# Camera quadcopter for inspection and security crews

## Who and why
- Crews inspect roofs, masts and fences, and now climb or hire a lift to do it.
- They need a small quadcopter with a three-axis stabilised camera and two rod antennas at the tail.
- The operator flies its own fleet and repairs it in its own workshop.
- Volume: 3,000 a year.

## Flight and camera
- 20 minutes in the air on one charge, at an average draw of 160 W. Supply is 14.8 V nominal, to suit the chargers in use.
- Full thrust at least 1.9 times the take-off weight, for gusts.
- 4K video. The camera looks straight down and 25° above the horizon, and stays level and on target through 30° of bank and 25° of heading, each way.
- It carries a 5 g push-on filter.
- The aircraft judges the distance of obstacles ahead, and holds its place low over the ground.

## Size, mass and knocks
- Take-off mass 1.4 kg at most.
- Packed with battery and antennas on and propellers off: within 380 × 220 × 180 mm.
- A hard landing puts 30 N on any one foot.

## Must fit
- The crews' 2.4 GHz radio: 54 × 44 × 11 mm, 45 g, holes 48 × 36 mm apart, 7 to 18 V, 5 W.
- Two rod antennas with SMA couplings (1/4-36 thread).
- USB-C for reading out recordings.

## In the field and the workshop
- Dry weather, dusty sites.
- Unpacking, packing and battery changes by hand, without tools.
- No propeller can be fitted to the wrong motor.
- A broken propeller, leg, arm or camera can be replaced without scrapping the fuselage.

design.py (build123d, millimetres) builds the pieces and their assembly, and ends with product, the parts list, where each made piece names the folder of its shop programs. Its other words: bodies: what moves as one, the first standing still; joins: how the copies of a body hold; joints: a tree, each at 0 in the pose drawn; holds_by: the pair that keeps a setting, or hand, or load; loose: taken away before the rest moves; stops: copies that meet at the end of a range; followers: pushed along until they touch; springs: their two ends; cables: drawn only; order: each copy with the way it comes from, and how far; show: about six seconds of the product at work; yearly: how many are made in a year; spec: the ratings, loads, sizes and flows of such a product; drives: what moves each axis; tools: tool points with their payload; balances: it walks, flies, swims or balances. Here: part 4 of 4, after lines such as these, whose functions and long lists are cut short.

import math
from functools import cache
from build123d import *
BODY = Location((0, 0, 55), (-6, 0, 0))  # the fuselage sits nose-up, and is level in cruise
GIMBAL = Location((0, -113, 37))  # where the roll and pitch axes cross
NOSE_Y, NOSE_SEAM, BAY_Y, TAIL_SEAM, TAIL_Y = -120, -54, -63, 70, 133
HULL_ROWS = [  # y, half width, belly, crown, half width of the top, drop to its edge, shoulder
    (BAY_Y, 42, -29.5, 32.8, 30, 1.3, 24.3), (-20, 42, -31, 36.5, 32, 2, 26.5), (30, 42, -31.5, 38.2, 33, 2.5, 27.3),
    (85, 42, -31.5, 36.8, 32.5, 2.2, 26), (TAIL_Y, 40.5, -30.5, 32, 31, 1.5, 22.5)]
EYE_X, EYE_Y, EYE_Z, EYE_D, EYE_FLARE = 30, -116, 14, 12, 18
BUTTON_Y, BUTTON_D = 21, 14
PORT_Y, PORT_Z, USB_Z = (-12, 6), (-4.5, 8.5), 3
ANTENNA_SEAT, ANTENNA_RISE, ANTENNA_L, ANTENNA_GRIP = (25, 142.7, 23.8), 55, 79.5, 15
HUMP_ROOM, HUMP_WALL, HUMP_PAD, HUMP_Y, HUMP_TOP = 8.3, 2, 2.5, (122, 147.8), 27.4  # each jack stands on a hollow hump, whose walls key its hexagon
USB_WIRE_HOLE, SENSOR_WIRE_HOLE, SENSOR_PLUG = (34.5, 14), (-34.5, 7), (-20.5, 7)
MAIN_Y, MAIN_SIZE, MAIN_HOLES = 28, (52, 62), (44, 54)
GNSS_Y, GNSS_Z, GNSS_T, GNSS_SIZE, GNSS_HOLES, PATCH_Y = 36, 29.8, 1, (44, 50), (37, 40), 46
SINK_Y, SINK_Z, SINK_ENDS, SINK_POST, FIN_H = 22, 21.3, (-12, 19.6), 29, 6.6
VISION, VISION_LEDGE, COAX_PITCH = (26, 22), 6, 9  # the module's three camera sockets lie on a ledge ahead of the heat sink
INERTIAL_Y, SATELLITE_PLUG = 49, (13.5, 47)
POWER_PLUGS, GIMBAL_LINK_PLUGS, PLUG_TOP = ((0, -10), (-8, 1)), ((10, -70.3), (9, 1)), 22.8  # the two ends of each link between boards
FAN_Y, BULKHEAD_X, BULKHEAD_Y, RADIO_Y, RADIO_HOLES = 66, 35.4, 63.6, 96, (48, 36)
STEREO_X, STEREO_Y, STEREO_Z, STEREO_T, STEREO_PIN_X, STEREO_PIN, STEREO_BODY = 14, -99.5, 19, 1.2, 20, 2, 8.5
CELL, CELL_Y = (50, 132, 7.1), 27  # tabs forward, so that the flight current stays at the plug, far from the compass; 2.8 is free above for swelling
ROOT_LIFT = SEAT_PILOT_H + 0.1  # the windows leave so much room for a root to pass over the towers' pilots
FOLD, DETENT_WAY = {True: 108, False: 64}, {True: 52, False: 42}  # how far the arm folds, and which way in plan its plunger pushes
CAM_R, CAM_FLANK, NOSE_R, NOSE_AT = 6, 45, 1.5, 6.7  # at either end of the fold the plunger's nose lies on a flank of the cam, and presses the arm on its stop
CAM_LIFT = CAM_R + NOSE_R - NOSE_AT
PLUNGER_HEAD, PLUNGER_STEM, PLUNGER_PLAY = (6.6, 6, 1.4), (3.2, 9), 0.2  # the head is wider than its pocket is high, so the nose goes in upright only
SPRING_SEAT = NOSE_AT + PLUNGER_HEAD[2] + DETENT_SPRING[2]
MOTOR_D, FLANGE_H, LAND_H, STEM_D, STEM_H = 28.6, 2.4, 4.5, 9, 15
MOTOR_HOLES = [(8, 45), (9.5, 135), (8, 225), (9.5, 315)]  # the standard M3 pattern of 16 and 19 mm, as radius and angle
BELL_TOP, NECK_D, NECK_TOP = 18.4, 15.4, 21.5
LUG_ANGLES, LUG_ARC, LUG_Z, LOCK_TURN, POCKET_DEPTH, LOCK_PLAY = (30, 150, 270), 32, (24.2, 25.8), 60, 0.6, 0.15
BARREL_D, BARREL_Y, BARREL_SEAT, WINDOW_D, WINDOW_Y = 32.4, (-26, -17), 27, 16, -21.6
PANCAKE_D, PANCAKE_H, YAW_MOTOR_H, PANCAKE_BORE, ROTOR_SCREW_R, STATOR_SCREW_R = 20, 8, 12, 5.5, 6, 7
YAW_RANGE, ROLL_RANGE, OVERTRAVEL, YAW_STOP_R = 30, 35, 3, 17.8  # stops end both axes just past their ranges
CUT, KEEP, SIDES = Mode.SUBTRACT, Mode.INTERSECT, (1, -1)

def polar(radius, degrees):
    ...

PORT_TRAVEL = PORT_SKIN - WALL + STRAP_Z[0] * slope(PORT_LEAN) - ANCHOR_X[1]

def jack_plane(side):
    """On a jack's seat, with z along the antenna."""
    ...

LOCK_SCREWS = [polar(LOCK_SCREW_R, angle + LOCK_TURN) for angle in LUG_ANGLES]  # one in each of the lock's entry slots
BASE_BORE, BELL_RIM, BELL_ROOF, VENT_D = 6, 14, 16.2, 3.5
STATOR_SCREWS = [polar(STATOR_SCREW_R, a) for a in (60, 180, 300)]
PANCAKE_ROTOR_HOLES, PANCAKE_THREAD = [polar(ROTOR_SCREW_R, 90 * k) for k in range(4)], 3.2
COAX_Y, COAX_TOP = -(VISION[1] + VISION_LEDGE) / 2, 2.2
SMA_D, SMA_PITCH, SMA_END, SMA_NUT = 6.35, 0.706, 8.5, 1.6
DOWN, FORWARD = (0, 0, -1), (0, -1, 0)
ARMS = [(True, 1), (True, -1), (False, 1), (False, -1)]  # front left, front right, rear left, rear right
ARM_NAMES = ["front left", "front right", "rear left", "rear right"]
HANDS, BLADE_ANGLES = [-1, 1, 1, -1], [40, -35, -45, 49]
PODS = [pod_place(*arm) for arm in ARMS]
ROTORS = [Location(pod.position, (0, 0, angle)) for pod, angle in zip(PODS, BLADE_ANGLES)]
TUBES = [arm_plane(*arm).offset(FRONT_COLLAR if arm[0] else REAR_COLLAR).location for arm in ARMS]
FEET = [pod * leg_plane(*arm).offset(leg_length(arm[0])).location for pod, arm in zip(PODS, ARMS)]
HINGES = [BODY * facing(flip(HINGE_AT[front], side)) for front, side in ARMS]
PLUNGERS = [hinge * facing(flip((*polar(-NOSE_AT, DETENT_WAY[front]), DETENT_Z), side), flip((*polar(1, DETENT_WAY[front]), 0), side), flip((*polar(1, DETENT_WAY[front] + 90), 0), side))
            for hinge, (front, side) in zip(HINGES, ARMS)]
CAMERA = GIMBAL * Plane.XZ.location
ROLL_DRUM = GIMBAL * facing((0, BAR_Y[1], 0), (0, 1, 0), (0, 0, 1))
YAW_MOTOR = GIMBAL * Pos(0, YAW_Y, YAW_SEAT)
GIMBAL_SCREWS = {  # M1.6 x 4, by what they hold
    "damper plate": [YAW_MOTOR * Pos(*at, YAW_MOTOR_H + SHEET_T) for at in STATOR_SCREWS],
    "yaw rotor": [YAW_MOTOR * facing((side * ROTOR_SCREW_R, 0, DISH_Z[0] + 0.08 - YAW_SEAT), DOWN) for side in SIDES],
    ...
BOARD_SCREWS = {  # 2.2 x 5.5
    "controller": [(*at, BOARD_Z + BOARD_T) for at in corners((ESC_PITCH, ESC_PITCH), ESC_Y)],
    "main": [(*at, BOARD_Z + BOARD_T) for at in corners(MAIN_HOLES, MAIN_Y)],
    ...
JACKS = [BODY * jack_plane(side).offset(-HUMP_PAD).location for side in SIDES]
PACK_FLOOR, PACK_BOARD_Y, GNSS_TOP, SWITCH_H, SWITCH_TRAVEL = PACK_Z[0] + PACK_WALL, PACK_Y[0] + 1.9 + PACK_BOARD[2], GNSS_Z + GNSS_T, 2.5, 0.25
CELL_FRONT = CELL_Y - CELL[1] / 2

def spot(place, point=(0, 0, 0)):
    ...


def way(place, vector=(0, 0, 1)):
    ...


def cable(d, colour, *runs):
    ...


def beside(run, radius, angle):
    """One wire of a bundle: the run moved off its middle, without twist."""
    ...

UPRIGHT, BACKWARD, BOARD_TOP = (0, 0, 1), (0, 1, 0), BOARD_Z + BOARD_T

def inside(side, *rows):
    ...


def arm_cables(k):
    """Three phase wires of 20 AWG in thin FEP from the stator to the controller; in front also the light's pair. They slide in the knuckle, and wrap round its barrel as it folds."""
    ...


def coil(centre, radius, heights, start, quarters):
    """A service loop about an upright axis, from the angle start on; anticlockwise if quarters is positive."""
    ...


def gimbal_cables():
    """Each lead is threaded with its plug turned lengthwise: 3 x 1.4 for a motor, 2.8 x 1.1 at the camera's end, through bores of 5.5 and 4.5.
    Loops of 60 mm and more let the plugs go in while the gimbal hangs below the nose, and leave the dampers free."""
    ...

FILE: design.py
def fuselage_cables():
    back, level, (usb_x, usb_y) = MAIN_Y + MAIN_SIZE[1] / 2 - 1, BOARD_TOP + 1, USB_WIRE_HOLE

    def link(ends, *between):
        return inside(1, ((*ends[0], PLUG_TOP), UPRIGHT), *between, ((*ends[1], PLUG_TOP), DOWN))

    stereo = [((EYE_X, -107, EYE_Z + STEREO_BODY / 2 + 0.1), UPRIGHT), ((EYE_X - 2, -103, 22.3), (-0.5, 1, 0)), ((22, -85, 24), (-0.3, 1, 0)), ((17.5, -66, 25.5), BACKWARD), ((14, -18, 25), BACKWARD),
              ((15, 1, 27), BACKWARD), ((COAX_PITCH, SINK_Y + COAX_Y, BOARD_TOP + COAX_TOP + 0.1), DOWN)]
    # loops of 70 mm reach the top and tail covers while these are held beside the fuselage
    satellite = [((*SATELLITE_PLUG, GNSS_Z - 0.1), DOWN), *coil((20.5, 50.5), 7, (25.6, 23.2), -90, 5), ((20, 55, 23), (-1, 0, 0)), ((*SATELLITE_PLUG, BOARD_TOP + 0.1), DOWN)]
    jack = jack_plane(1).offset(-HUMP_PAD - 4.6)
    coax = [(tuple(jack.origin), tuple(-jack.z_dir)), ((ANTENNA_SEAT[0], TAIL_Y + 1.5, 16.1), FORWARD), ((ANTENNA_SEAT[0], 124, 18.5), (0, -1, 0.5)), ((33, 112, 23), FORWARD), ((27.5, 96, 22), FORWARD), ((33.5, 82, 24), FORWARD), ((28.5, 75, 25), (-1, 0, 0)), ((20.1, 80, 24), (-1, 0.3, 0))]
    return [
        cable(1.1, "grey", link(POWER_PLUGS, ((-4, -4.5, 31), (-8, 11, 0)))),
        cable(1.1, "red", link(GIMBAL_LINK_PLUGS, ((10, -63, 28), BACKWARD), ((10, -7, 29), BACKWARD))),
        *[cable(1, "orange", inside(side, *stereo)) for side in SIDES],
        *[cable(0.8, colour, beside(inside(1, *satellite), 0.45, angle)) for colour, angle in (("red", 0), ("grey", 180))],
        cable(0.9, "red", inside(1, ((9.3, FAN_Y - 3.1, 20), FORWARD), ((13, back, level), FORWARD))),
        cable(1.6, "black", inside(-1, ((15, RADIO_Y - RADIO_HOLES[1] / 2 - 4.1, 21), FORWARD), ((23, 68.5, 22), (1, 0, 0)), ((32, 69, 22.6), (1, 0, 0)), ((36.7, 63.6, 22.6), FORWARD), ((31.5, 58.5, 24), (-1, 0, 0)),
                                   ((19, 61.2, 21.5), (-1, 0, -0.2)), ((13, back, level), (-0.5, -1, 0)))),
        *[cable(1.1, "black", inside(side, *coax)) for side in SIDES],
        cable(1.2, "black", inside(1, ((usb_x, sum(PORT_Y) / 2 + 10.1, 3), BACKWARD), ((*USB_WIRE_HOLE, 10), UPRIGHT), ((*USB_WIRE_HOLE, 15.6), UPRIGHT), ((30.4, usb_y, 19.7), (-1, 0, 0)), ((25, usb_y, 19.5), (-1, 0, 0)))),
        cable(1.2, "grey", inside(1, ((-6.1, SENSOR_PLUG[1], -27), (-1, 0, 0)), ((-26, SENSOR_PLUG[1], -26.5), (-1, 0, 0)), ((*SENSOR_WIRE_HOLE, -18), UPRIGHT), ((*SENSOR_WIRE_HOLE, 18), UPRIGHT),
                                  ((-28, SENSOR_PLUG[1], 29), (1, 0, 0)), ((*SENSOR_PLUG, BOARD_TOP + 0.1), DOWN)))]


def battery_cables():
    """Each cell's two tabs, side by side, to the protection board, which carries the plug. Every second cell is turned over, so that their fields cancel.
    The tabs are 20 mm long: they are welded with the board held off the cells, and fold once as it is laid on its spacer."""
    middle = (CELL_FRONT + PACK_BOARD_Y) / 2
    fold = [(6, CELL_FRONT - 0.1, FORWARD), (10, middle + 1.7, (1, 0, 0)), (14.5, middle, FORWARD), (10, middle - 1.7, (-1, 0, 0)), (6, PACK_BOARD_Y + 0.1, FORWARD)]
    return [cable(0.5, "grey", inside(side, *[((x, y, PACK_FLOOR + (k + 0.5) * CELL[2]), heading) for x, y, heading in fold])) for k in range(4) for side in SIDES]


# Supply rails
#   14.8 V, 12 A in hover, 35 A at full thrust, 56 A at most: four cells, the protection board's fuse and transistors (80 A), plug and socket, the controller's planes.
#   14.8 V, 2.3 A at most, fused at 4 A on the controller: to the main board on three contacts of 1 A a pole (JST GH, 26 AWG). There it branches:
#     the gimbal, 1.6 A at most on two such contacts, fused at 2 A; the radio, 0.35 A on two contacts of 0.5 A, fused at 0.75 A; the 5 V converter, 0.35 A.
#   14.8 V, 30 mA, fused at 0.25 A on the controller: the front lights.
#   5 V, 0.9 A: the main board's step-down converter (2 A chip, 4 A coil), for the vision module with the stereo cameras, fan, downward sensor and satellite board.
#   3.3 V, 0.3 A: a regulator on each of the four large boards, for processors and sensors; the gimbal board's also feeds the camera.
# Loads and their cables
#   Each rotor motor: three half bridges on the controller, by three wires inside its arm; position from back-EMF, no brake.
#     A 1 milliohm shunt in each bridge's return limits it to 14 A and shuts off a blocked rotor; the flight processor gets the currents by telemetry.
#   Each gimbal motor with its encoder: a driver on the gimbal board, 0.5 A, by its own bundle.
#   Camera: one micro-coaxial lead with four MIPI lanes, clock and I2C to the vision module; a branch of four wires to the gimbal board for supply and inertial sensor.
#   Each stereo camera: a micro-coaxial lead with two MIPI lanes, clock, I2C, the common trigger and supply, to the vision module.
#   The vision module records to its own flash memory, which is read through the USB socket. Satellite board, fan, radio, USB and downward sensor: the main board.
#   On and off: the top button grounds the KEY line, which runs by the main board, the controller and a pin of the plug to the pack; a long press switches the pack's transistors.
#   The pack's gauge: SMBus on two more pins of the plug, across the controller and by the same link to the flight processor: each cell's voltage, current, charge and temperature.
#     The rotors arm only once the pack has confirmed its flight state. In that state a low cell, heat, a high current or the button only raise a flag, and the transistors stay on;
#     the fuse alone guards against a short. The pack leaves it on the processor's word, or after ten seconds under 2 A, so a broken data line cuts nothing.
#   In flight: on a lost link, a low charge, a weak cell, a hot or a silent pack the flight processor returns to the take-off point, or lands if it has no satellite fix.
#     Only the pilot's motor-cut command, or throttle signals that stay away, stop the rotors. The pack is charged out of the aircraft.
CABLES = [*[wire for k in range(4) for wire in arm_cables(k)], *gimbal_cables(), *fuselage_cables(), *battery_cables()]


# ================================================================ the product
def copies(piece, first, count=1):
    return [f"{piece}-{first + k}" for k in range(count)]


def screws_of(piece, groups, name):
    names = list(groups)
    return copies(piece, 1 + sum(len(groups[n]) for n in names[:names.index(name)]), len(groups[name]))


def put(names, source=None, travel=30, **words):
    return {"put": [names] if isinstance(names, str) else names, **({"from": source, "travel": travel} if source else {}), **words}


def made(material, finish, **words):
    return {"material": material, "finish": finish, **words}


def bought(name, finish, material, grams, **words):
    return {"bought": name, "finish": finish, "material": material, "grams": grams, **words}


def thread(d, pitch, at, start, end, male=False):
    return {"male": male, "d": d, "pitch": pitch, "from": [*at, start], "to": [*at, end]}


WHITE, PALE, BLADE_GREY, DARK, BLACK = "#ececec plastic", "#dedede plastic", "#bdbfc1 plastic", "#47494b plastic", "#161718 plastic"
GUNMETAL, PANCAKE_NAME = "#414345 paint", "brushless gimbal motor 20 x {}, 12 V 0.5 A, hollow shaft, two ball bearings, magnetic encoder"
OUTRUNNER_NAME = "frameless brushless outrunner motor 2208, 12 teeth, 14 magnets, 950 rpm/V, 14.8 V 14 A"
MADE = {
    "Lower shell": made("PA6-GF30", WHITE), **{name: made("PC-ABS", WHITE) for name in ("Top cover", "Tail cover", "Nose cover")},
    "Inner frame": made("PA6-GF30", "#6c7074 plastic"), "Port cover": made("TPU", "#5c5e60 plastic"), "Button": made("PC", "#e6fffc plastic"), "Lens bezel": made("PC", BLACK),
    **{name: made("FR4", "green") for name in ("Motor controller", "Main board", "Gimbal board", "Satellite board", "Light board")},
    "Heat sink": made("aluminium 6063-T6", "black anodised"), "Stereo bar": made("aluminium 5052-H32", "aluminium"), "Damper plate": made("aluminium 5052-H32", "black anodised"),
    "Battery case": made("PC V0", "#c9cacb plastic"), "Battery lid": made("PC V0", "#c9cacb plastic"),
    **{f"{name.capitalize()} {piece}": made("PA6-GF30", PALE) for name in ARM_NAMES for piece in ("root", "knuckle")}, **{f"{name.capitalize()} leg": made("PA6", PALE) for name in ARM_NAMES},
    "Detent plunger": made("acetal (POM)", WHITE), "Detent spring": made("stainless steel 304", "stainless steel"),
    **{f"{end} tube": made("aluminium 6061-T6", "#dedede paint") for end in ("Front", "Rear")}, **{f"{end} pod": made("PA6-GF30", PALE) for end in ("Front", "Rear")},
    "Light strip": made("PC", "#97ecfb plastic"), "Foot": made("TPU", BLACK),
    "Motor base": made("aluminium 6061-T6", "aluminium", threads=[thread(3, 0.5, polar(*hole), 0, LAND_H) for hole in MOTOR_HOLES]),
    "Bell": made("aluminium 6061-T6", "black anodised", threads=[thread(1.6, 0.35, at, NECK_TOP, BELL_ROOF) for at in LOCK_SCREWS]),
    "Clockwise lock plate": made("PA6-GF30", BLACK), "Anticlockwise lock plate": made("PA6-GF30", "#2a2b2c plastic"), "Lock spring": made("stainless steel 304", "stainless steel", flexible=True),
    "Hub cap": made("PA6-GF30", "#55585a plastic"),
    "Clockwise propeller": made("PA6-GF30", BLADE_GREY), "Anticlockwise propeller": made("PA6-GF30", BLADE_GREY),
    "Gimbal bracket": made("PC", "#343536 plastic"), "Damper": made("silicone", "black rubber"), "Side cap": made("PC", DARK), "Roll cap": made("PC", DARK),
    **{name: made("aluminium A380", GUNMETAL) for name in ("Yaw arm", "Roll bar", "Motor arm", "Idler arm", "Camera housing")}, "Camera back": made("zinc", GUNMETAL),
    "Lens ring": made("PC", "#343638 plastic"), "Trunnion": made("stainless steel 303", "stainless steel")}
BOUGHT = {
    **{name: {"bought": size} for name, size in {
        "Cover screw": "TAPPING 2.2x9.5", "Bracket screw": "TAPPING 2.2x9.5", "Board screw": "TAPPING 2.2x5.5", "Nose screw": "TAPPING 1.7x5", "Satellite screw": "TAPPING 1.7x5",
        "Leg screw": "TAPPING 1.7x9", "Chin screw": "TAPPING 1.7x5", "Root screw": "TAPPING 2.5x30", "Sink screw": "TAPPING 2.2x6.5", "Socket screw": "ISO7045 M2x5", "Motor screw": "ISO7045 M3x6",
        "Gimbal screw": "ISO7045 M1.6x4", "Fork screw": "ISO7045 M1.6x6", "Twist pin": "ISO2338 2x3", "Fork dowel": "ISO2338 1.5x5",
        "Bearing outer ring": "BEARING 683", "Bearing inner ring": "BEARING 683"}.items()},
    "Shaft clip": {"bought": "DIN6799 2.3", "flexible": True},
    "Lock screw": bought("countersunk screw M1.6 x 5, cross recess", "blackened steel", "steel", 0.08, threads=[thread(1.6, 0.35, (0, 0), -0.7, -5, True)]),
    "Hinge pin": bought("centre-grooved pin ISO 8742 4 x 20, stainless", "stainless steel", "stainless steel", 1.95),
    "Shim": bought("shim washer 3 x 4.2 x 0.3", "stainless steel", "stainless steel", 0.02),
    "Motor shaft": bought("hardened and ground stainless motor shaft 3 x 32.9 with clip groove", "stainless steel", "stainless steel", 1.8),
    "Stator": bought(OUTRUNNER_NAME, "copper", "copper", 15.5),
    "Magnet ring": bought(OUTRUNNER_NAME, "#e2e3e4 paint", "steel", 14.5),
    **{f"{name} stator": bought(PANCAKE_NAME.format(high), "black anodised", "aluminium", grams, threads=[thread(1.6, 0.35, at, high, high - PANCAKE_THREAD) for at in STATOR_SCREWS])
       for name, high, grams in (("Gimbal", PANCAKE_H, 4.5), ("Yaw", YAW_MOTOR_H, 7.5))},
    **{f"{name} rotor": bought(PANCAKE_NAME.format(high), "black anodised", "aluminium", grams, threads=[thread(1.6, 0.35, at, 0, PANCAKE_THREAD) for at in PANCAKE_ROTOR_HOLES])
       for name, high, grams in (("Gimbal", PANCAKE_H, 4), ("Yaw", YAW_MOTOR_H, 6.5))},
    "Idler outer ring": bought("flanged ball bearing MF106ZZ 6 x 10 x 3", "steel", "steel", 0.55), "Idler inner ring": bought("flanged ball bearing MF106ZZ 6 x 10 x 3", "steel", "steel", 0.25),
    "Camera module": bought("4K camera module 1/2.6 inch, four MIPI lanes, with M12 lens and inertial sensor, 3.3 V 0.8 W", "#14181a plastic", "plastic", 9),
    "Camera window": bought("coated glass window 16 x 0.8", "clear", "glass", 0.4), "Lens window": bought("coated glass window 8 x 0.6", "clear", "glass", 0.08),
    "Stereo camera": bought("global-shutter camera module 8.5 x 8.5 on a board 11 x 8.5, MIPI with I2C and trigger input, 3.3 V 0.2 W", BLACK, "plastic", 0.8),
    "Downward sensor": bought("optical flow camera and range finder module, 5 V 0.4 W", BLACK, "plastic", 5),
    "Vision module": bought("vision processor module 26 x 28 with 128 GB eMMC, three micro-coaxial MIPI camera sockets, shield and thermal pad, 5 V 2.5 W", "tin", "steel", 4.5),
    "Inertial module": bought("damped inertial module with silicone cradle, 3.3 V", "#9fb4c8 plastic", "plastic", 4),
    "Patch antenna": bought("ceramic GNSS patch antenna 25 x 25 x 4", "#d9b9a0 plastic", "ceramic", 10),
    "Power switch": bought("tactile switch 4.2 x 3.2 x 2.5", BLACK, "plastic", 0.1), "Switch plunger": bought("tactile switch 4.2 x 3.2 x 2.5", BLACK, "plastic", 0.01),
    **{name: bought(f"silicone sleeve {size}", "black rubber", "silicone", 0.03) for name, size in {
        "Lead grommet": "4.4 x 3.2 x 4.5", "Riser sleeve": "6.2 x 5 x 3.4, slit", "Trunnion sleeve": "4.7 x 3.7 x 6.5, slit", "Idler sleeve": "3.4 x 2.4 x 4.6, slit"}.items()},
    "Fan": bought("fan 20 x 20 x 6, 5 V 0.3 W", BLACK, "plastic", 3), "Radio": bought("2.4 GHz video and data radio module, 7 to 18 V 5 W", "#3a4046 paint", "aluminium", 45),
    "USB socket": bought("USB-C panel socket with lead", BLACK, "plastic", 3, threads=[thread(2, 0.4, (0, side * 7), 0, -5) for side in SIDES]),
    "Antenna jack": bought("SMA bulkhead jack 1/4-36 with coaxial lead", "gold", "brass", 2.5, threads=[thread(SMA_D, SMA_PITCH, (0, 0), 0, SMA_END, True)]),
    "Jack nut": bought("SMA nut 1/4-36", "gold", "brass", 0.3, threads=[thread(SMA_D, SMA_PITCH, (0, 0), 0, SMA_NUT)]),
    "Antenna": bought("2.4 GHz straight rod antenna with SMA plug", "#68696b plastic", "plastic", 7, threads=[thread(SMA_D, SMA_PITCH, (0, 0), 0, 5.2)]),
    "Battery socket": bought("battery connector, six blades and three signal pins, board side, 60 A", BLACK, "plastic", 4), "Battery plug": bought("battery connector, six blades and three signal pins, pack side with sprung contacts, 60 A", BLACK, "plastic", 3),
    "Cell": bought("lithium-polymer pouch cell 3.7 V 4400 mAh 15C, 50 x 132 x 7.1", "aluminium", "lithium polymer", 88),
    "Cell pad": bought("self-adhesive foam pad 7 x 28 x 1.5", "black rubber", "foam", 0.05),
    "Cell spacer": bought("self-adhesive foam block 6 x 26 x 7.1", "black rubber", "foam", 0.15),
    "Bay pad": bought("self-adhesive microcellular foam pad 6 x 12 x 2 with a slip film, 0.12 MPa at 30%", "black rubber", "foam", 0.06),
    "Roof seal": bought("self-adhesive closed-cell EPDM foam strip 2.5 x 1.2", "grey rubber", "foam", 0.04),
    "Protection board": bought("4S smart protection and balancing board for aircraft, 80 A, with fuse, thermistor, SMBus gauge, in-flight hold and power switch input", "green", "FR4", 10)}

PROPELLERS = ["Clockwise propeller-1", "Anticlockwise propeller-1", "Anticlockwise propeller-2", "Clockwise propeller-2"]
LOCK_PLATES = [name.replace("propeller", "lock plate") for name in PROPELLERS]
UPWARD, DOWNWARD, AFT, AHEAD = (way(BODY, v) for v in ((0, 0, 1), DOWN, (0, 1, 0), FORWARD))


def gimbal_screws(*names):
    return [copy for name in names for copy in screws_of("Gimbal screw", GIMBAL_SCREWS, name)]


def board_screws(name):
    return put(screws_of("Board screw", BOARD_SCREWS, name), UPWARD, 12)


def arm_copies(k):
    """The names of an arm's knuckle, tube, pod and leg."""
    name, end = ARM_NAMES[k].capitalize(), ("Front", "Rear")[k // 2]
    return f"{name} knuckle-1", f"{end} tube-{k % 2 + 1}", f"{end} pod-{k % 2 + 1}", f"{name} leg-1"


def hinge_copies(k):
    """The names of an arm's root, and of its hinge's pin, plunger and spring."""
    return f"{ARM_NAMES[k].capitalize()} root-1", *[f"{piece}-{k + 1}" for piece in ("Hinge pin", "Detent plunger", "Detent spring")]


def folding_copies(k):
    single = ("Hinge pin", "Foot", "Motor base", "Lead grommet", "Stator") + ("Light strip", "Light board") * (k < 2)
    several = {"Twist pin": 2, "Leg screw": 2, "Bearing outer ring": 2, "Motor screw": 4}
    return [*arm_copies(k), *[f"{piece}-{k + 1}" for piece in single], *[copy for piece, count in several.items() for copy in copies(piece, count * k + 1, count)]]


def rotor_copies(k):
    single = ("Bell", "Magnet ring", "Motor shaft", "Shim", "Shaft clip", "Lock spring", "Hub cap")
    return [f"{piece}-{k + 1}" for piece in single] + copies("Bearing inner ring", 2 * k + 1, 2) + copies("Lock screw", 3 * k + 1, 3) + [LOCK_PLATES[k], PROPELLERS[k]]


def arm_joins(k):
    n, (knuckle, tube, pod, leg) = k + 1, arm_copies(k)
    # the twist pins are bonded with the tube's epoxy
    joins = [[f"Hinge pin-{n}", knuckle, "press"], [tube, knuckle, "glue"], [tube, pod, "glue"], [f"Twist pin-{2 * k + 1}", knuckle, "glue"], [f"Twist pin-{2 * k + 2}", pod, "glue"], [f"Foot-{n}", leg, "press"],
             [f"Lead grommet-{n}", f"Motor base-{n}", "press"], [f"Stator-{n}", f"Motor base-{n}", "glue"], [f"Magnet ring-{n}", f"Bell-{n}", "glue"], [f"Motor shaft-{n}", f"Bell-{n}", "press"], [f"Shaft clip-{n}", f"Motor shaft-{n}", "snap"],
             [f"Hub cap-{n}", PROPELLERS[k], "glue"], [f"Lock spring-{n}", LOCK_PLATES[k], "press"], [PROPELLERS[k], LOCK_PLATES[k], "snap"]]
    joins += [[f"Bearing outer ring-{j}", f"Motor base-{n}", "press"] for j in (2 * k + 1, 2 * k + 2)] + [[f"Bearing inner ring-{j}", f"Motor shaft-{n}", "press"] for j in (2 * k + 1, 2 * k + 2)]
    return joins + [[f"Light strip-{n}", pod, "glue"]] * (k < 2)


def arm_steps(k):
    """The motor, the arm, then its hinge, each built aside."""
    n, name, (knuckle, tube, pod, leg), up, down = k + 1, ARM_NAMES[k], arm_copies(k), [0, 0, 1], [0, 0, -1]
    root, hinge_pin, plunger, spring = hinge_copies(k)
    inward, under = way(TUBES[k], DOWN), way(TUBES[k], (1, 0, 0))
    lower, upper = ([f"Bearing outer ring-{j}", f"Bearing inner ring-{j}"] for j in (2 * k + 1, 2 * k + 2))
    lights = [put(f"Light strip-{n}", down, 15), put(f"Light board-{n}", down, 15)] * (k < 2)
    return [
        {"group": f"{name} bell", "steps": [put(f"Bell-{n}"), put(f"Motor shaft-{n}", down), put(f"Magnet ring-{n}", down)]},
        {"group": f"{name} motor", "steps": [
            # a tube anvil backs the upper bearing's inner ring through the empty lower seat while the shaft goes in; a flat punch then drives both rings of the lower one
            put(f"Motor base-{n}"), put(upper, up, 10), put(f"Lead grommet-{n}", down, 10), put(f"Stator-{n}", up), put(f"@{name} bell", up),
            put(lower, down, 10), put(f"Shim-{n}", down, 8), put(f"Shaft clip-{n}", way(ROTORS[k], (-1, 0, 0)), 20),
            put(LOCK_PLATES[k], up), put(copies("Lock screw", 3 * k + 1, 3), up, 15), put(f"Lock spring-{n}", up)]},
        {"group": f"{name} arm", "steps": [
            put(pod), put(tube, inward), put(knuckle, inward), put(copies("Twist pin", 2 * k + 1, 2), under, 8), put(f"@{name} motor", up), put(copies("Motor screw", 4 * k + 1, 4), down, 20),
            *lights, put(leg, down), put(copies("Leg screw", 2 * k + 1, 2), down, 15), put(f"Foot-{n}", way(FEET[k]), 12)]},
        {"group": f"{name} hinge", "steps": [
            # the root lies in a nest with its pocket upward; the knuckle presses the plunger in, and is held there while the pin goes through
            put(root), put(spring, way(PLUNGERS[k]), 25), put(plunger, way(PLUNGERS[k]), 25), put(f"@{name} arm", way(PLUNGERS[k]), 30), put(hinge_pin, DOWNWARD, 24)]}]


def propeller_steps(k):
    """The propeller gets its cap; it is pushed down over the shaft and turned to its stop."""
    name = f"{ARM_NAMES[k]} propeller"
    return [{"group": name, "steps": [put(PROPELLERS[k]), put(f"Hub cap-{k + 1}", [0, 0, 1], 12)]},
            put(f"@{name}", [0, 0, 1], 20, turn={"at": spot(ROTORS[k]), "axis": [0, 0, 1], "angle": LOCK_TURN * HANDS[k]})]


LEFT, RIGHT = [1, 0, 0], [-1, 0, 0]
GIMBAL_STEPS = [
    {"group": "camera", "steps": [
        put("Camera housing-1"), put(["Gimbal stator-2", "Gimbal rotor-2"], LEFT), put(gimbal_screws("pitch rotor"), RIGHT, 45), put("Trunnion-1", RIGHT, 10),
        put("Camera module-1", [0, 1, 0], 40), put(gimbal_screws("module"), [0, 1, 0], 15),
        put("Lens ring-1", [0, -1, 0], 15), put("Camera window-1", [0, -1, 0], 10), put("Motor arm-1", LEFT, 20), put(gimbal_screws("pitch stator"), LEFT, 10)]},
    {"group": "idler", "steps": [put("Idler arm-1"), put(["Idler outer ring-1", "Idler inner ring-1"], RIGHT, 15)]},
    {"group": "bar", "steps": [put("Roll bar-1"), put(copies("Fork dowel", 1, 2), LEFT, 8), put(copies("Fork dowel", 3, 2), RIGHT, 8)]},
    {"group": "gimbal", "steps": [
        put("Yaw arm-1"), put(["Yaw stator-1", "Yaw rotor-1"], [0, 0, 1], 15), put(gimbal_screws("yaw rotor"), [0, 0, -1], 6),
        put(["Gimbal stator-1", "Gimbal rotor-1"], [0, -1, 0], 25), put(gimbal_screws("roll stator"), [0, 1, 0], 10),
        put("@bar", [0, -1, 0], 20), put(gimbal_screws("roll rotor"), [0, -1, 0], 10), put("@camera", LEFT, 60), put(copies("Fork screw", 1, 2), LEFT, 10),
        put("@idler", RIGHT, 20), put(copies("Fork screw", 3, 2), RIGHT, 10),
        # with camera and drums still open, the leads are threaded and the camera's is plugged in; then come the slit sleeves, the back and the caps
        put("Trunnion sleeve-1", RIGHT, 12), put("Idler sleeve-1", path=[[0, 5.5, 0], [4, 0, 0], [0, 0, -30]]), put("Riser sleeve-1", [0, 1, 0], 10),
        put("Camera back-1", path=[[0, 3, 0], [0, 0, -45]]), put(gimbal_screws("back"), [0, 1, 0], 10),
        put("Roll cap-1", [0, 1, 0], 10), put("Side cap-1", LEFT, 10), put("Side cap-2", RIGHT, 10)]},
    {"group": "gimbal mount", "steps": [put("Gimbal bracket-1"), put(copies("Damper", 1, 4), [0, 0, 1], 15), put("Damper plate-1", [0, 0, 1], 15), put("@gimbal", [0, 0, -1], 50), put(gimbal_screws("damper plate"), [0, 0, 1], 10)]}]
FUSELAGE_STEPS = [
    {"group": "controller", "steps": [put("Motor controller-1"), put("Battery socket-1", DOWNWARD)]},
    {"group": "main", "steps": [put("Main board-1"), put(["Vision module-1", "Inertial module-1"], UPWARD)]},
    {"group": "deck", "steps": [
        put("Inner frame-1"), put(copies("Bay pad", 1, 4), DOWNWARD), put(copies("Bay pad", 5, 2), path=[way(BODY, (0, 4, 0)), way(BODY, (0, 0, -30))]),
        put("USB socket-1", DOWNWARD), put(copies("Socket screw", 1, 2), UPWARD, 12), put("@controller", UPWARD), board_screws("controller"),
        put("@main", UPWARD), board_screws("main"), put("Heat sink-1", UPWARD), put(copies("Sink screw", 1, 2), UPWARD, 12), put("Gimbal board-1", UPWARD), board_screws("gimbal"),
        put("Radio-1", UPWARD), board_screws("radio"), put("Fan-1", UPWARD), put("Stereo bar-1", UPWARD), board_screws("stereo"), put(copies("Stereo camera", 1, 2), UPWARD, 15)]},
    {"group": "nose", "steps": [put("Nose cover-1"), put(copies("Lens bezel", 1, 2), AHEAD, 12), put(copies("Lens window", 1, 2), AHEAD, 12), put("Roof seal-1", UPWARD, 12)]},
    {"group": "satellite", "steps": [put("Satellite board-1"), put("Patch antenna-1", UPWARD), put(["Power switch-1", "Switch plunger-1"], UPWARD)]},
    {"group": "top", "steps": [put("Top cover-1"), put("Button-1", DOWNWARD), put("@satellite", DOWNWARD), put(copies("Satellite screw", 1, 4), DOWNWARD, 12)]},
    {"group": "tail", "steps": [put("Tail cover-1"), put(copies("Antenna jack", 1, 2), way(JACKS[0], DOWN), 22), put(copies("Jack nut", 1, 2), way(JACKS[0]), 12)]},
    {"group": "pack board", "steps": [put("Protection board-1"), put("Battery plug-1", AHEAD, 10)]},
    {"group": "cells", "steps": [put("Cell-1"), *[put(cell, UPWARD, 10) for cell in copies("Cell", 2, 3)], put([*copies("Cell pad", 1, 2), "Cell spacer-1"], AHEAD, 10),
                                 put("@pack board", AHEAD, 15)]},  # the tabs are welded to the board here, in the open
    {"group": "battery", "steps": [put("Battery case-1"), put("@cells", UPWARD, 40), put("Battery lid-1", UPWARD)]}]
FINAL_STEPS = [
    # wires are threaded and soldered, and plugs pushed home, as their pieces go in; the order lists only the pieces
    put("Lower shell-1"), put("Port cover-1", RIGHT, 8), put("Downward sensor-1", UPWARD, 70), board_screws("sensor"),
    # the arms go into the open shell and settle on its pilots, held in a cradle; their wires are led up through the deck as it comes down
    *[put(f"@{name} hinge", path=[way(BODY, (0, 0, ROOT_LIFT)), *[way(BODY, (0, -23, 0))] * front, [60 * side, 0, 0]]) for name, (front, side) in zip(ARM_NAMES, ARMS)],
    put("@deck", UPWARD, 60), put(copies("Root screw", 1, 8), DOWNWARD, 60),
    put("@nose", AHEAD, 80), put(copies("Nose screw", 1, 2), UPWARD, 12), put(copies("Chin screw", 1, 2), DOWNWARD, 12),
    put("@gimbal mount", DOWNWARD, 60), put(copies("Bracket screw", 1, 3), DOWNWARD, 14),
    put("@top", UPWARD), put("@tail", UPWARD), put(copies("Cover screw", 1, 6), DOWNWARD, 60),
    put(copies("Antenna", 1, 2), way(JACKS[0]), 12), put("@battery", AFT, 200)]

# Each rotor lifts 3 N at 6,000 rpm with 0.044 N m, and 6.7 N at 9,000 rpm with 0.10 N m and 10 A: 2.1 times the weight in all.
ROTOR_SPEED, THRUST, LANDING = 9000 * 6, 6.7, 30  # degrees a second at full throttle; newtons on a motor; newtons on one foot in a hard landing
TO_SPIN = {f"{name} rotor": hand for name, hand in zip(ARM_NAMES, HANDS)}


def flying(turns, seconds, **gimbal):
    return {"move": {**{joint: hand * 360 * turns for joint, hand in TO_SPIN.items()}, **{f"gimbal {axis}": angle for axis, angle in gimbal.items()}}, "seconds": seconds, "steady": True}


def parked(k):
    """The rotor's angle at which its blades lie along the folded arm."""
    return round((PODS[k].orientation.Z - BLADE_ANGLES[k] + 90) % 180 - 90)


def fold_joints(k):
    """The aircraft is held in the hand to fold it: the rear arm goes first, and the front arm lies outside it."""
    name, (front, side) = ARM_NAMES[k], ARMS[k]
    first = {f"{name} rotor": parked(k), **({f"{ARM_NAMES[k + 2]} rotor": parked(k + 2), f"{ARM_NAMES[k + 2]} fold": FOLD[False]} if front else {})}
    return [{"name": f"{name} fold", "type": "hinge", "on": "airframe", "moves": f"{name} arm", "at": spot(HINGES[k]), "axis": way(BODY, (0, 0, side)), "range": [0, FOLD[front]],
             "after": first, "holds_by": [hinge_copies(k)[2], arm_copies(k)[0]], "lifted": True},
            {"name": f"{name} detent", "type": "slide", "on": "airframe", "moves": f"{name} plunger", "at": spot(PLUNGERS[k]), "axis": way(PLUNGERS[k], DOWN), "range": [0, round(CAM_LIFT, 2)]}]


def folding(front):
    return {"move": {f"{name} fold": FOLD[front] for name, arm in zip(ARM_NAMES, ARMS) if arm[0] == front}, "seconds": 0.8}


product = {
    "name": "Camera quadcopter",
    "yearly": 3000,
    "pieces": {**{name: {"folder": name.lower().replace(" ", "_"), **words} for name, words in MADE.items()}, **BOUGHT},
    "bodies": {
        "airframe": ["Lower shell-1"],
        **{f"{name} arm": folding_copies(k) for k, name in enumerate(ARM_NAMES)},
        **{f"{name} plunger": [hinge_copies(k)[2]] for k, name in enumerate(ARM_NAMES)},
        **{f"{name} rotor": rotor_copies(k) for k, name in enumerate(ARM_NAMES)},
        "yaw link": ["Yaw rotor-1", "Yaw arm-1", "Gimbal stator-1", "Roll cap-1", "Riser sleeve-1", *gimbal_screws("yaw rotor", "roll stator")],
        "roll link": ["Gimbal rotor-1", "Roll bar-1", *copies("Fork dowel", 1, 4), "Motor arm-1", "Idler arm-1", "Gimbal stator-2", "Idler outer ring-1", "Idler sleeve-1", *copies("Side cap", 1, 2), *copies("Fork screw", 1, 4), *gimbal_screws("roll rotor", "pitch stator")],
        "camera": ["Gimbal rotor-2", "Camera housing-1", "Camera back-1", "Camera module-1", "Lens ring-1", "Camera window-1", "Trunnion-1", "Trunnion sleeve-1", "Idler inner ring-1", *gimbal_screws("pitch rotor", "module", "back")],
        "button": ["Button-1", "Switch plunger-1"], "port cover": ["Port cover-1"]},
    # every machine screw goes in with thread-locking compound, which the joins don't list
    "joins": [
        *[join for k in range(4) for join in arm_joins(k)],
        *[[f"{a}-{n}", b.format(n), "glue"] for n in (1, 2) for a, b in (("Lens bezel", "Nose cover-1"), ("Lens window", "Lens bezel-{}"), ("Stereo camera", "Stereo bar-1"))],
        ["Fan-1", "Inner frame-1", "glue"],
        ["Battery socket-1", "Motor controller-1", "solder"], ["Vision module-1", "Main board-1", "solder"], ["Inertial module-1", "Main board-1", "solder"],
        ["Patch antenna-1", "Satellite board-1", "solder"], ["Power switch-1", "Satellite board-1", "solder"],
        ["Battery lid-1", "Battery case-1", "glue"], ["Battery case-1", "Lower shell-1", "snap"], ["Protection board-1", "Battery case-1", "glue"], ["Cell-1", "Battery case-1", "glue"],
        *[[f"Cell-{n + 1}", f"Cell-{n}", "glue"] for n in (1, 2, 3)], *[[pad, "Cell-2", "glue"] for pad in copies("Cell pad", 1, 2)], ["Battery plug-1", "Protection board-1", "solder"],
        ["Cell spacer-1", "Cell-2", "glue"], ["Protection board-1", "Cell spacer-1", "glue"], ["Roof seal-1", "Nose cover-1", "glue"], *[[pad, "Inner frame-1", "glue"] for pad in copies("Bay pad", 1, 6)],
        *[[damper, plate, "snap"] for damper in copies("Damper", 1, 4) for plate in ("Gimbal bracket-1", "Damper plate-1")],
        ["Roll cap-1", "Yaw arm-1", "glue"], ["Side cap-1", "Motor arm-1", "glue"], ["Side cap-2", "Idler arm-1", "glue"], ["Idler outer ring-1", "Idler arm-1", "press"],
        *[[dowel, "Roll bar-1", "press"] for dowel in copies("Fork dowel", 1, 4)], ["Riser sleeve-1", "Yaw arm-1", "press"], ["Trunnion sleeve-1", "Trunnion-1", "press"],
        ["Idler sleeve-1", "Idler arm-1", "glue"],
        ["Trunnion-1", "Camera housing-1", "press"], ["Idler inner ring-1", "Trunnion-1", "glue"], ["Lens ring-1", "Camera housing-1", "glue"], ["Camera window-1", "Lens ring-1", "glue"]],

    "joints": [
        *[joint for k in range(4) for joint in fold_joints(k)],
        *[{"name": f"{name} rotor", "type": "hinge", "on": f"{name} arm", "moves": f"{name} rotor", "at": spot(pod, (0, 0, STEM_H / 2)), "axis": [0, 0, 1]} for name, pod in zip(ARM_NAMES, PODS)],
        {"name": "gimbal yaw", "type": "hinge", "on": "airframe", "moves": "yaw link", "at": spot(YAW_MOTOR, (0, 0, YAW_MOTOR_H / 2)), "axis": [0, 0, 1], "range": [-YAW_RANGE, YAW_RANGE]},
        {"name": "gimbal roll", "type": "hinge", "on": "yaw link", "moves": "roll link", "at": spot(ROLL_DRUM, (0, 0, PANCAKE_H / 2)), "axis": [0, 1, 0], "range": [-ROLL_RANGE, ROLL_RANGE]},
        {"name": "gimbal pitch", "type": "hinge", "on": "roll link", "moves": "camera", "at": spot(GIMBAL), "axis": [-1, 0, 0], "range": [-104, 39]},
        {"name": "button", "type": "slide", "on": "airframe", "moves": "button", "at": spot(BODY, (0, BUTTON_Y, GNSS_TOP + SWITCH_H)), "axis": DOWNWARD, "range": [0, SWITCH_TRAVEL], "holds_by": ["Switch plunger-1", "Power switch-1"]},
        {"name": "port cover", "type": "slide", "on": "airframe", "moves": "port cover", "at": spot(BODY, (HULL_ROWS[1][1], sum(PORT_Y) / 2, USB_Z)), "axis": LEFT, "range": [0, PORT_TRAVEL],
         "loose": True}],  # it sticks by its soft barb; drawn out, it folds down on its strap, which the joint doesn't follow
    "stops": [{"joint": f"{name} fold", "at": angle, "between": [arm_copies(k)[0], hinge_copies(k)[0]]} for k, name in enumerate(ARM_NAMES) for angle in (0, FOLD[k < 2])],
    "followers": [{"joint": f"{name} detent", "between": [hinge_copies(k)[2], arm_copies(k)[0]], "toward": -1} for k, name in enumerate(ARM_NAMES)],
    "springs": [{"copy": hinge_copies(k)[3], "from": ["airframe", spot(PLUNGERS[k], (0, 0, NOSE_AT - SPRING_SEAT))], "to": [f"{name} plunger", spot(PLUNGERS[k], (0, 0, -PLUNGER_HEAD[2]))]} for k, name in enumerate(ARM_NAMES)],
    "drives": [
        *[{"joint": f"{name} rotor", "by": [f"Stator-{k + 1}", f"Magnet ring-{k + 1}"], "rated": 0.06, "peak": 0.12, "speed": ROTOR_SPEED, "brake": False} for k, name in enumerate(ARM_NAMES)],
        # the yaw motor's lamination stack is 7 mm long, the others' 3
        {"joint": "gimbal yaw", "by": ["Yaw stator-1", "Yaw rotor-1"], "rated": 0.02, "peak": 0.04, "speed": 100, "brake": False},
        *[{"joint": f"gimbal {axis}", "by": [f"Gimbal stator-{n}", f"Gimbal rotor-{n}"], "rated": 0.01, "peak": 0.02, "speed": 100, "brake": False} for n, axis in enumerate(("roll", "pitch"), 1)]],
    "tools": [{"on": "Lens ring-1", "at": spot(CAMERA, (0, 0, -BARREL_Y[0])), "payload_kg": 0.005}],  # the camera itself is the load and is drawn; 5 g more are allowed for a push-on filter
    "balances": True,
    "cables": CABLES,
    "order": [*[step for k in range(4) for step in arm_steps(k)], *GIMBAL_STEPS, *FUSELAGE_STEPS, *FINAL_STEPS, *[step for k in range(4) for step in propeller_steps(k)]],
    "show": [{"light": True, "seconds": 0.4}, flying(2, 1), flying(6, 1.2, yaw=28, roll=-30, pitch=-20), flying(10, 1.2, yaw=-28, roll=30, pitch=15), flying(14, 1, yaw=0, roll=10, pitch=0),
             flying(18, 1.2, roll=-15, pitch=-60), flying(21, 0.8, roll=0, pitch=-90), flying(24, 1, pitch=0),
             {"move": {joint: hand * 360 * 25 + parked(k) for k, (joint, hand) in enumerate(TO_SPIN.items())}, "seconds": 0.6}, folding(front=False), folding(front=True)],
    "spec": {"grams": 1305, "volts": 14.8, "watts": 175, "run_hours": 0.33,
             "loads": [{"on": copy, "newtons": newtons, "way": [0, 0, 1]} for copy, newtons in (("Motor base-1", THRUST), ("Motor base-3", THRUST), ("Front left leg-1", LANDING), ("Rear left leg-1", LANDING))]},
}
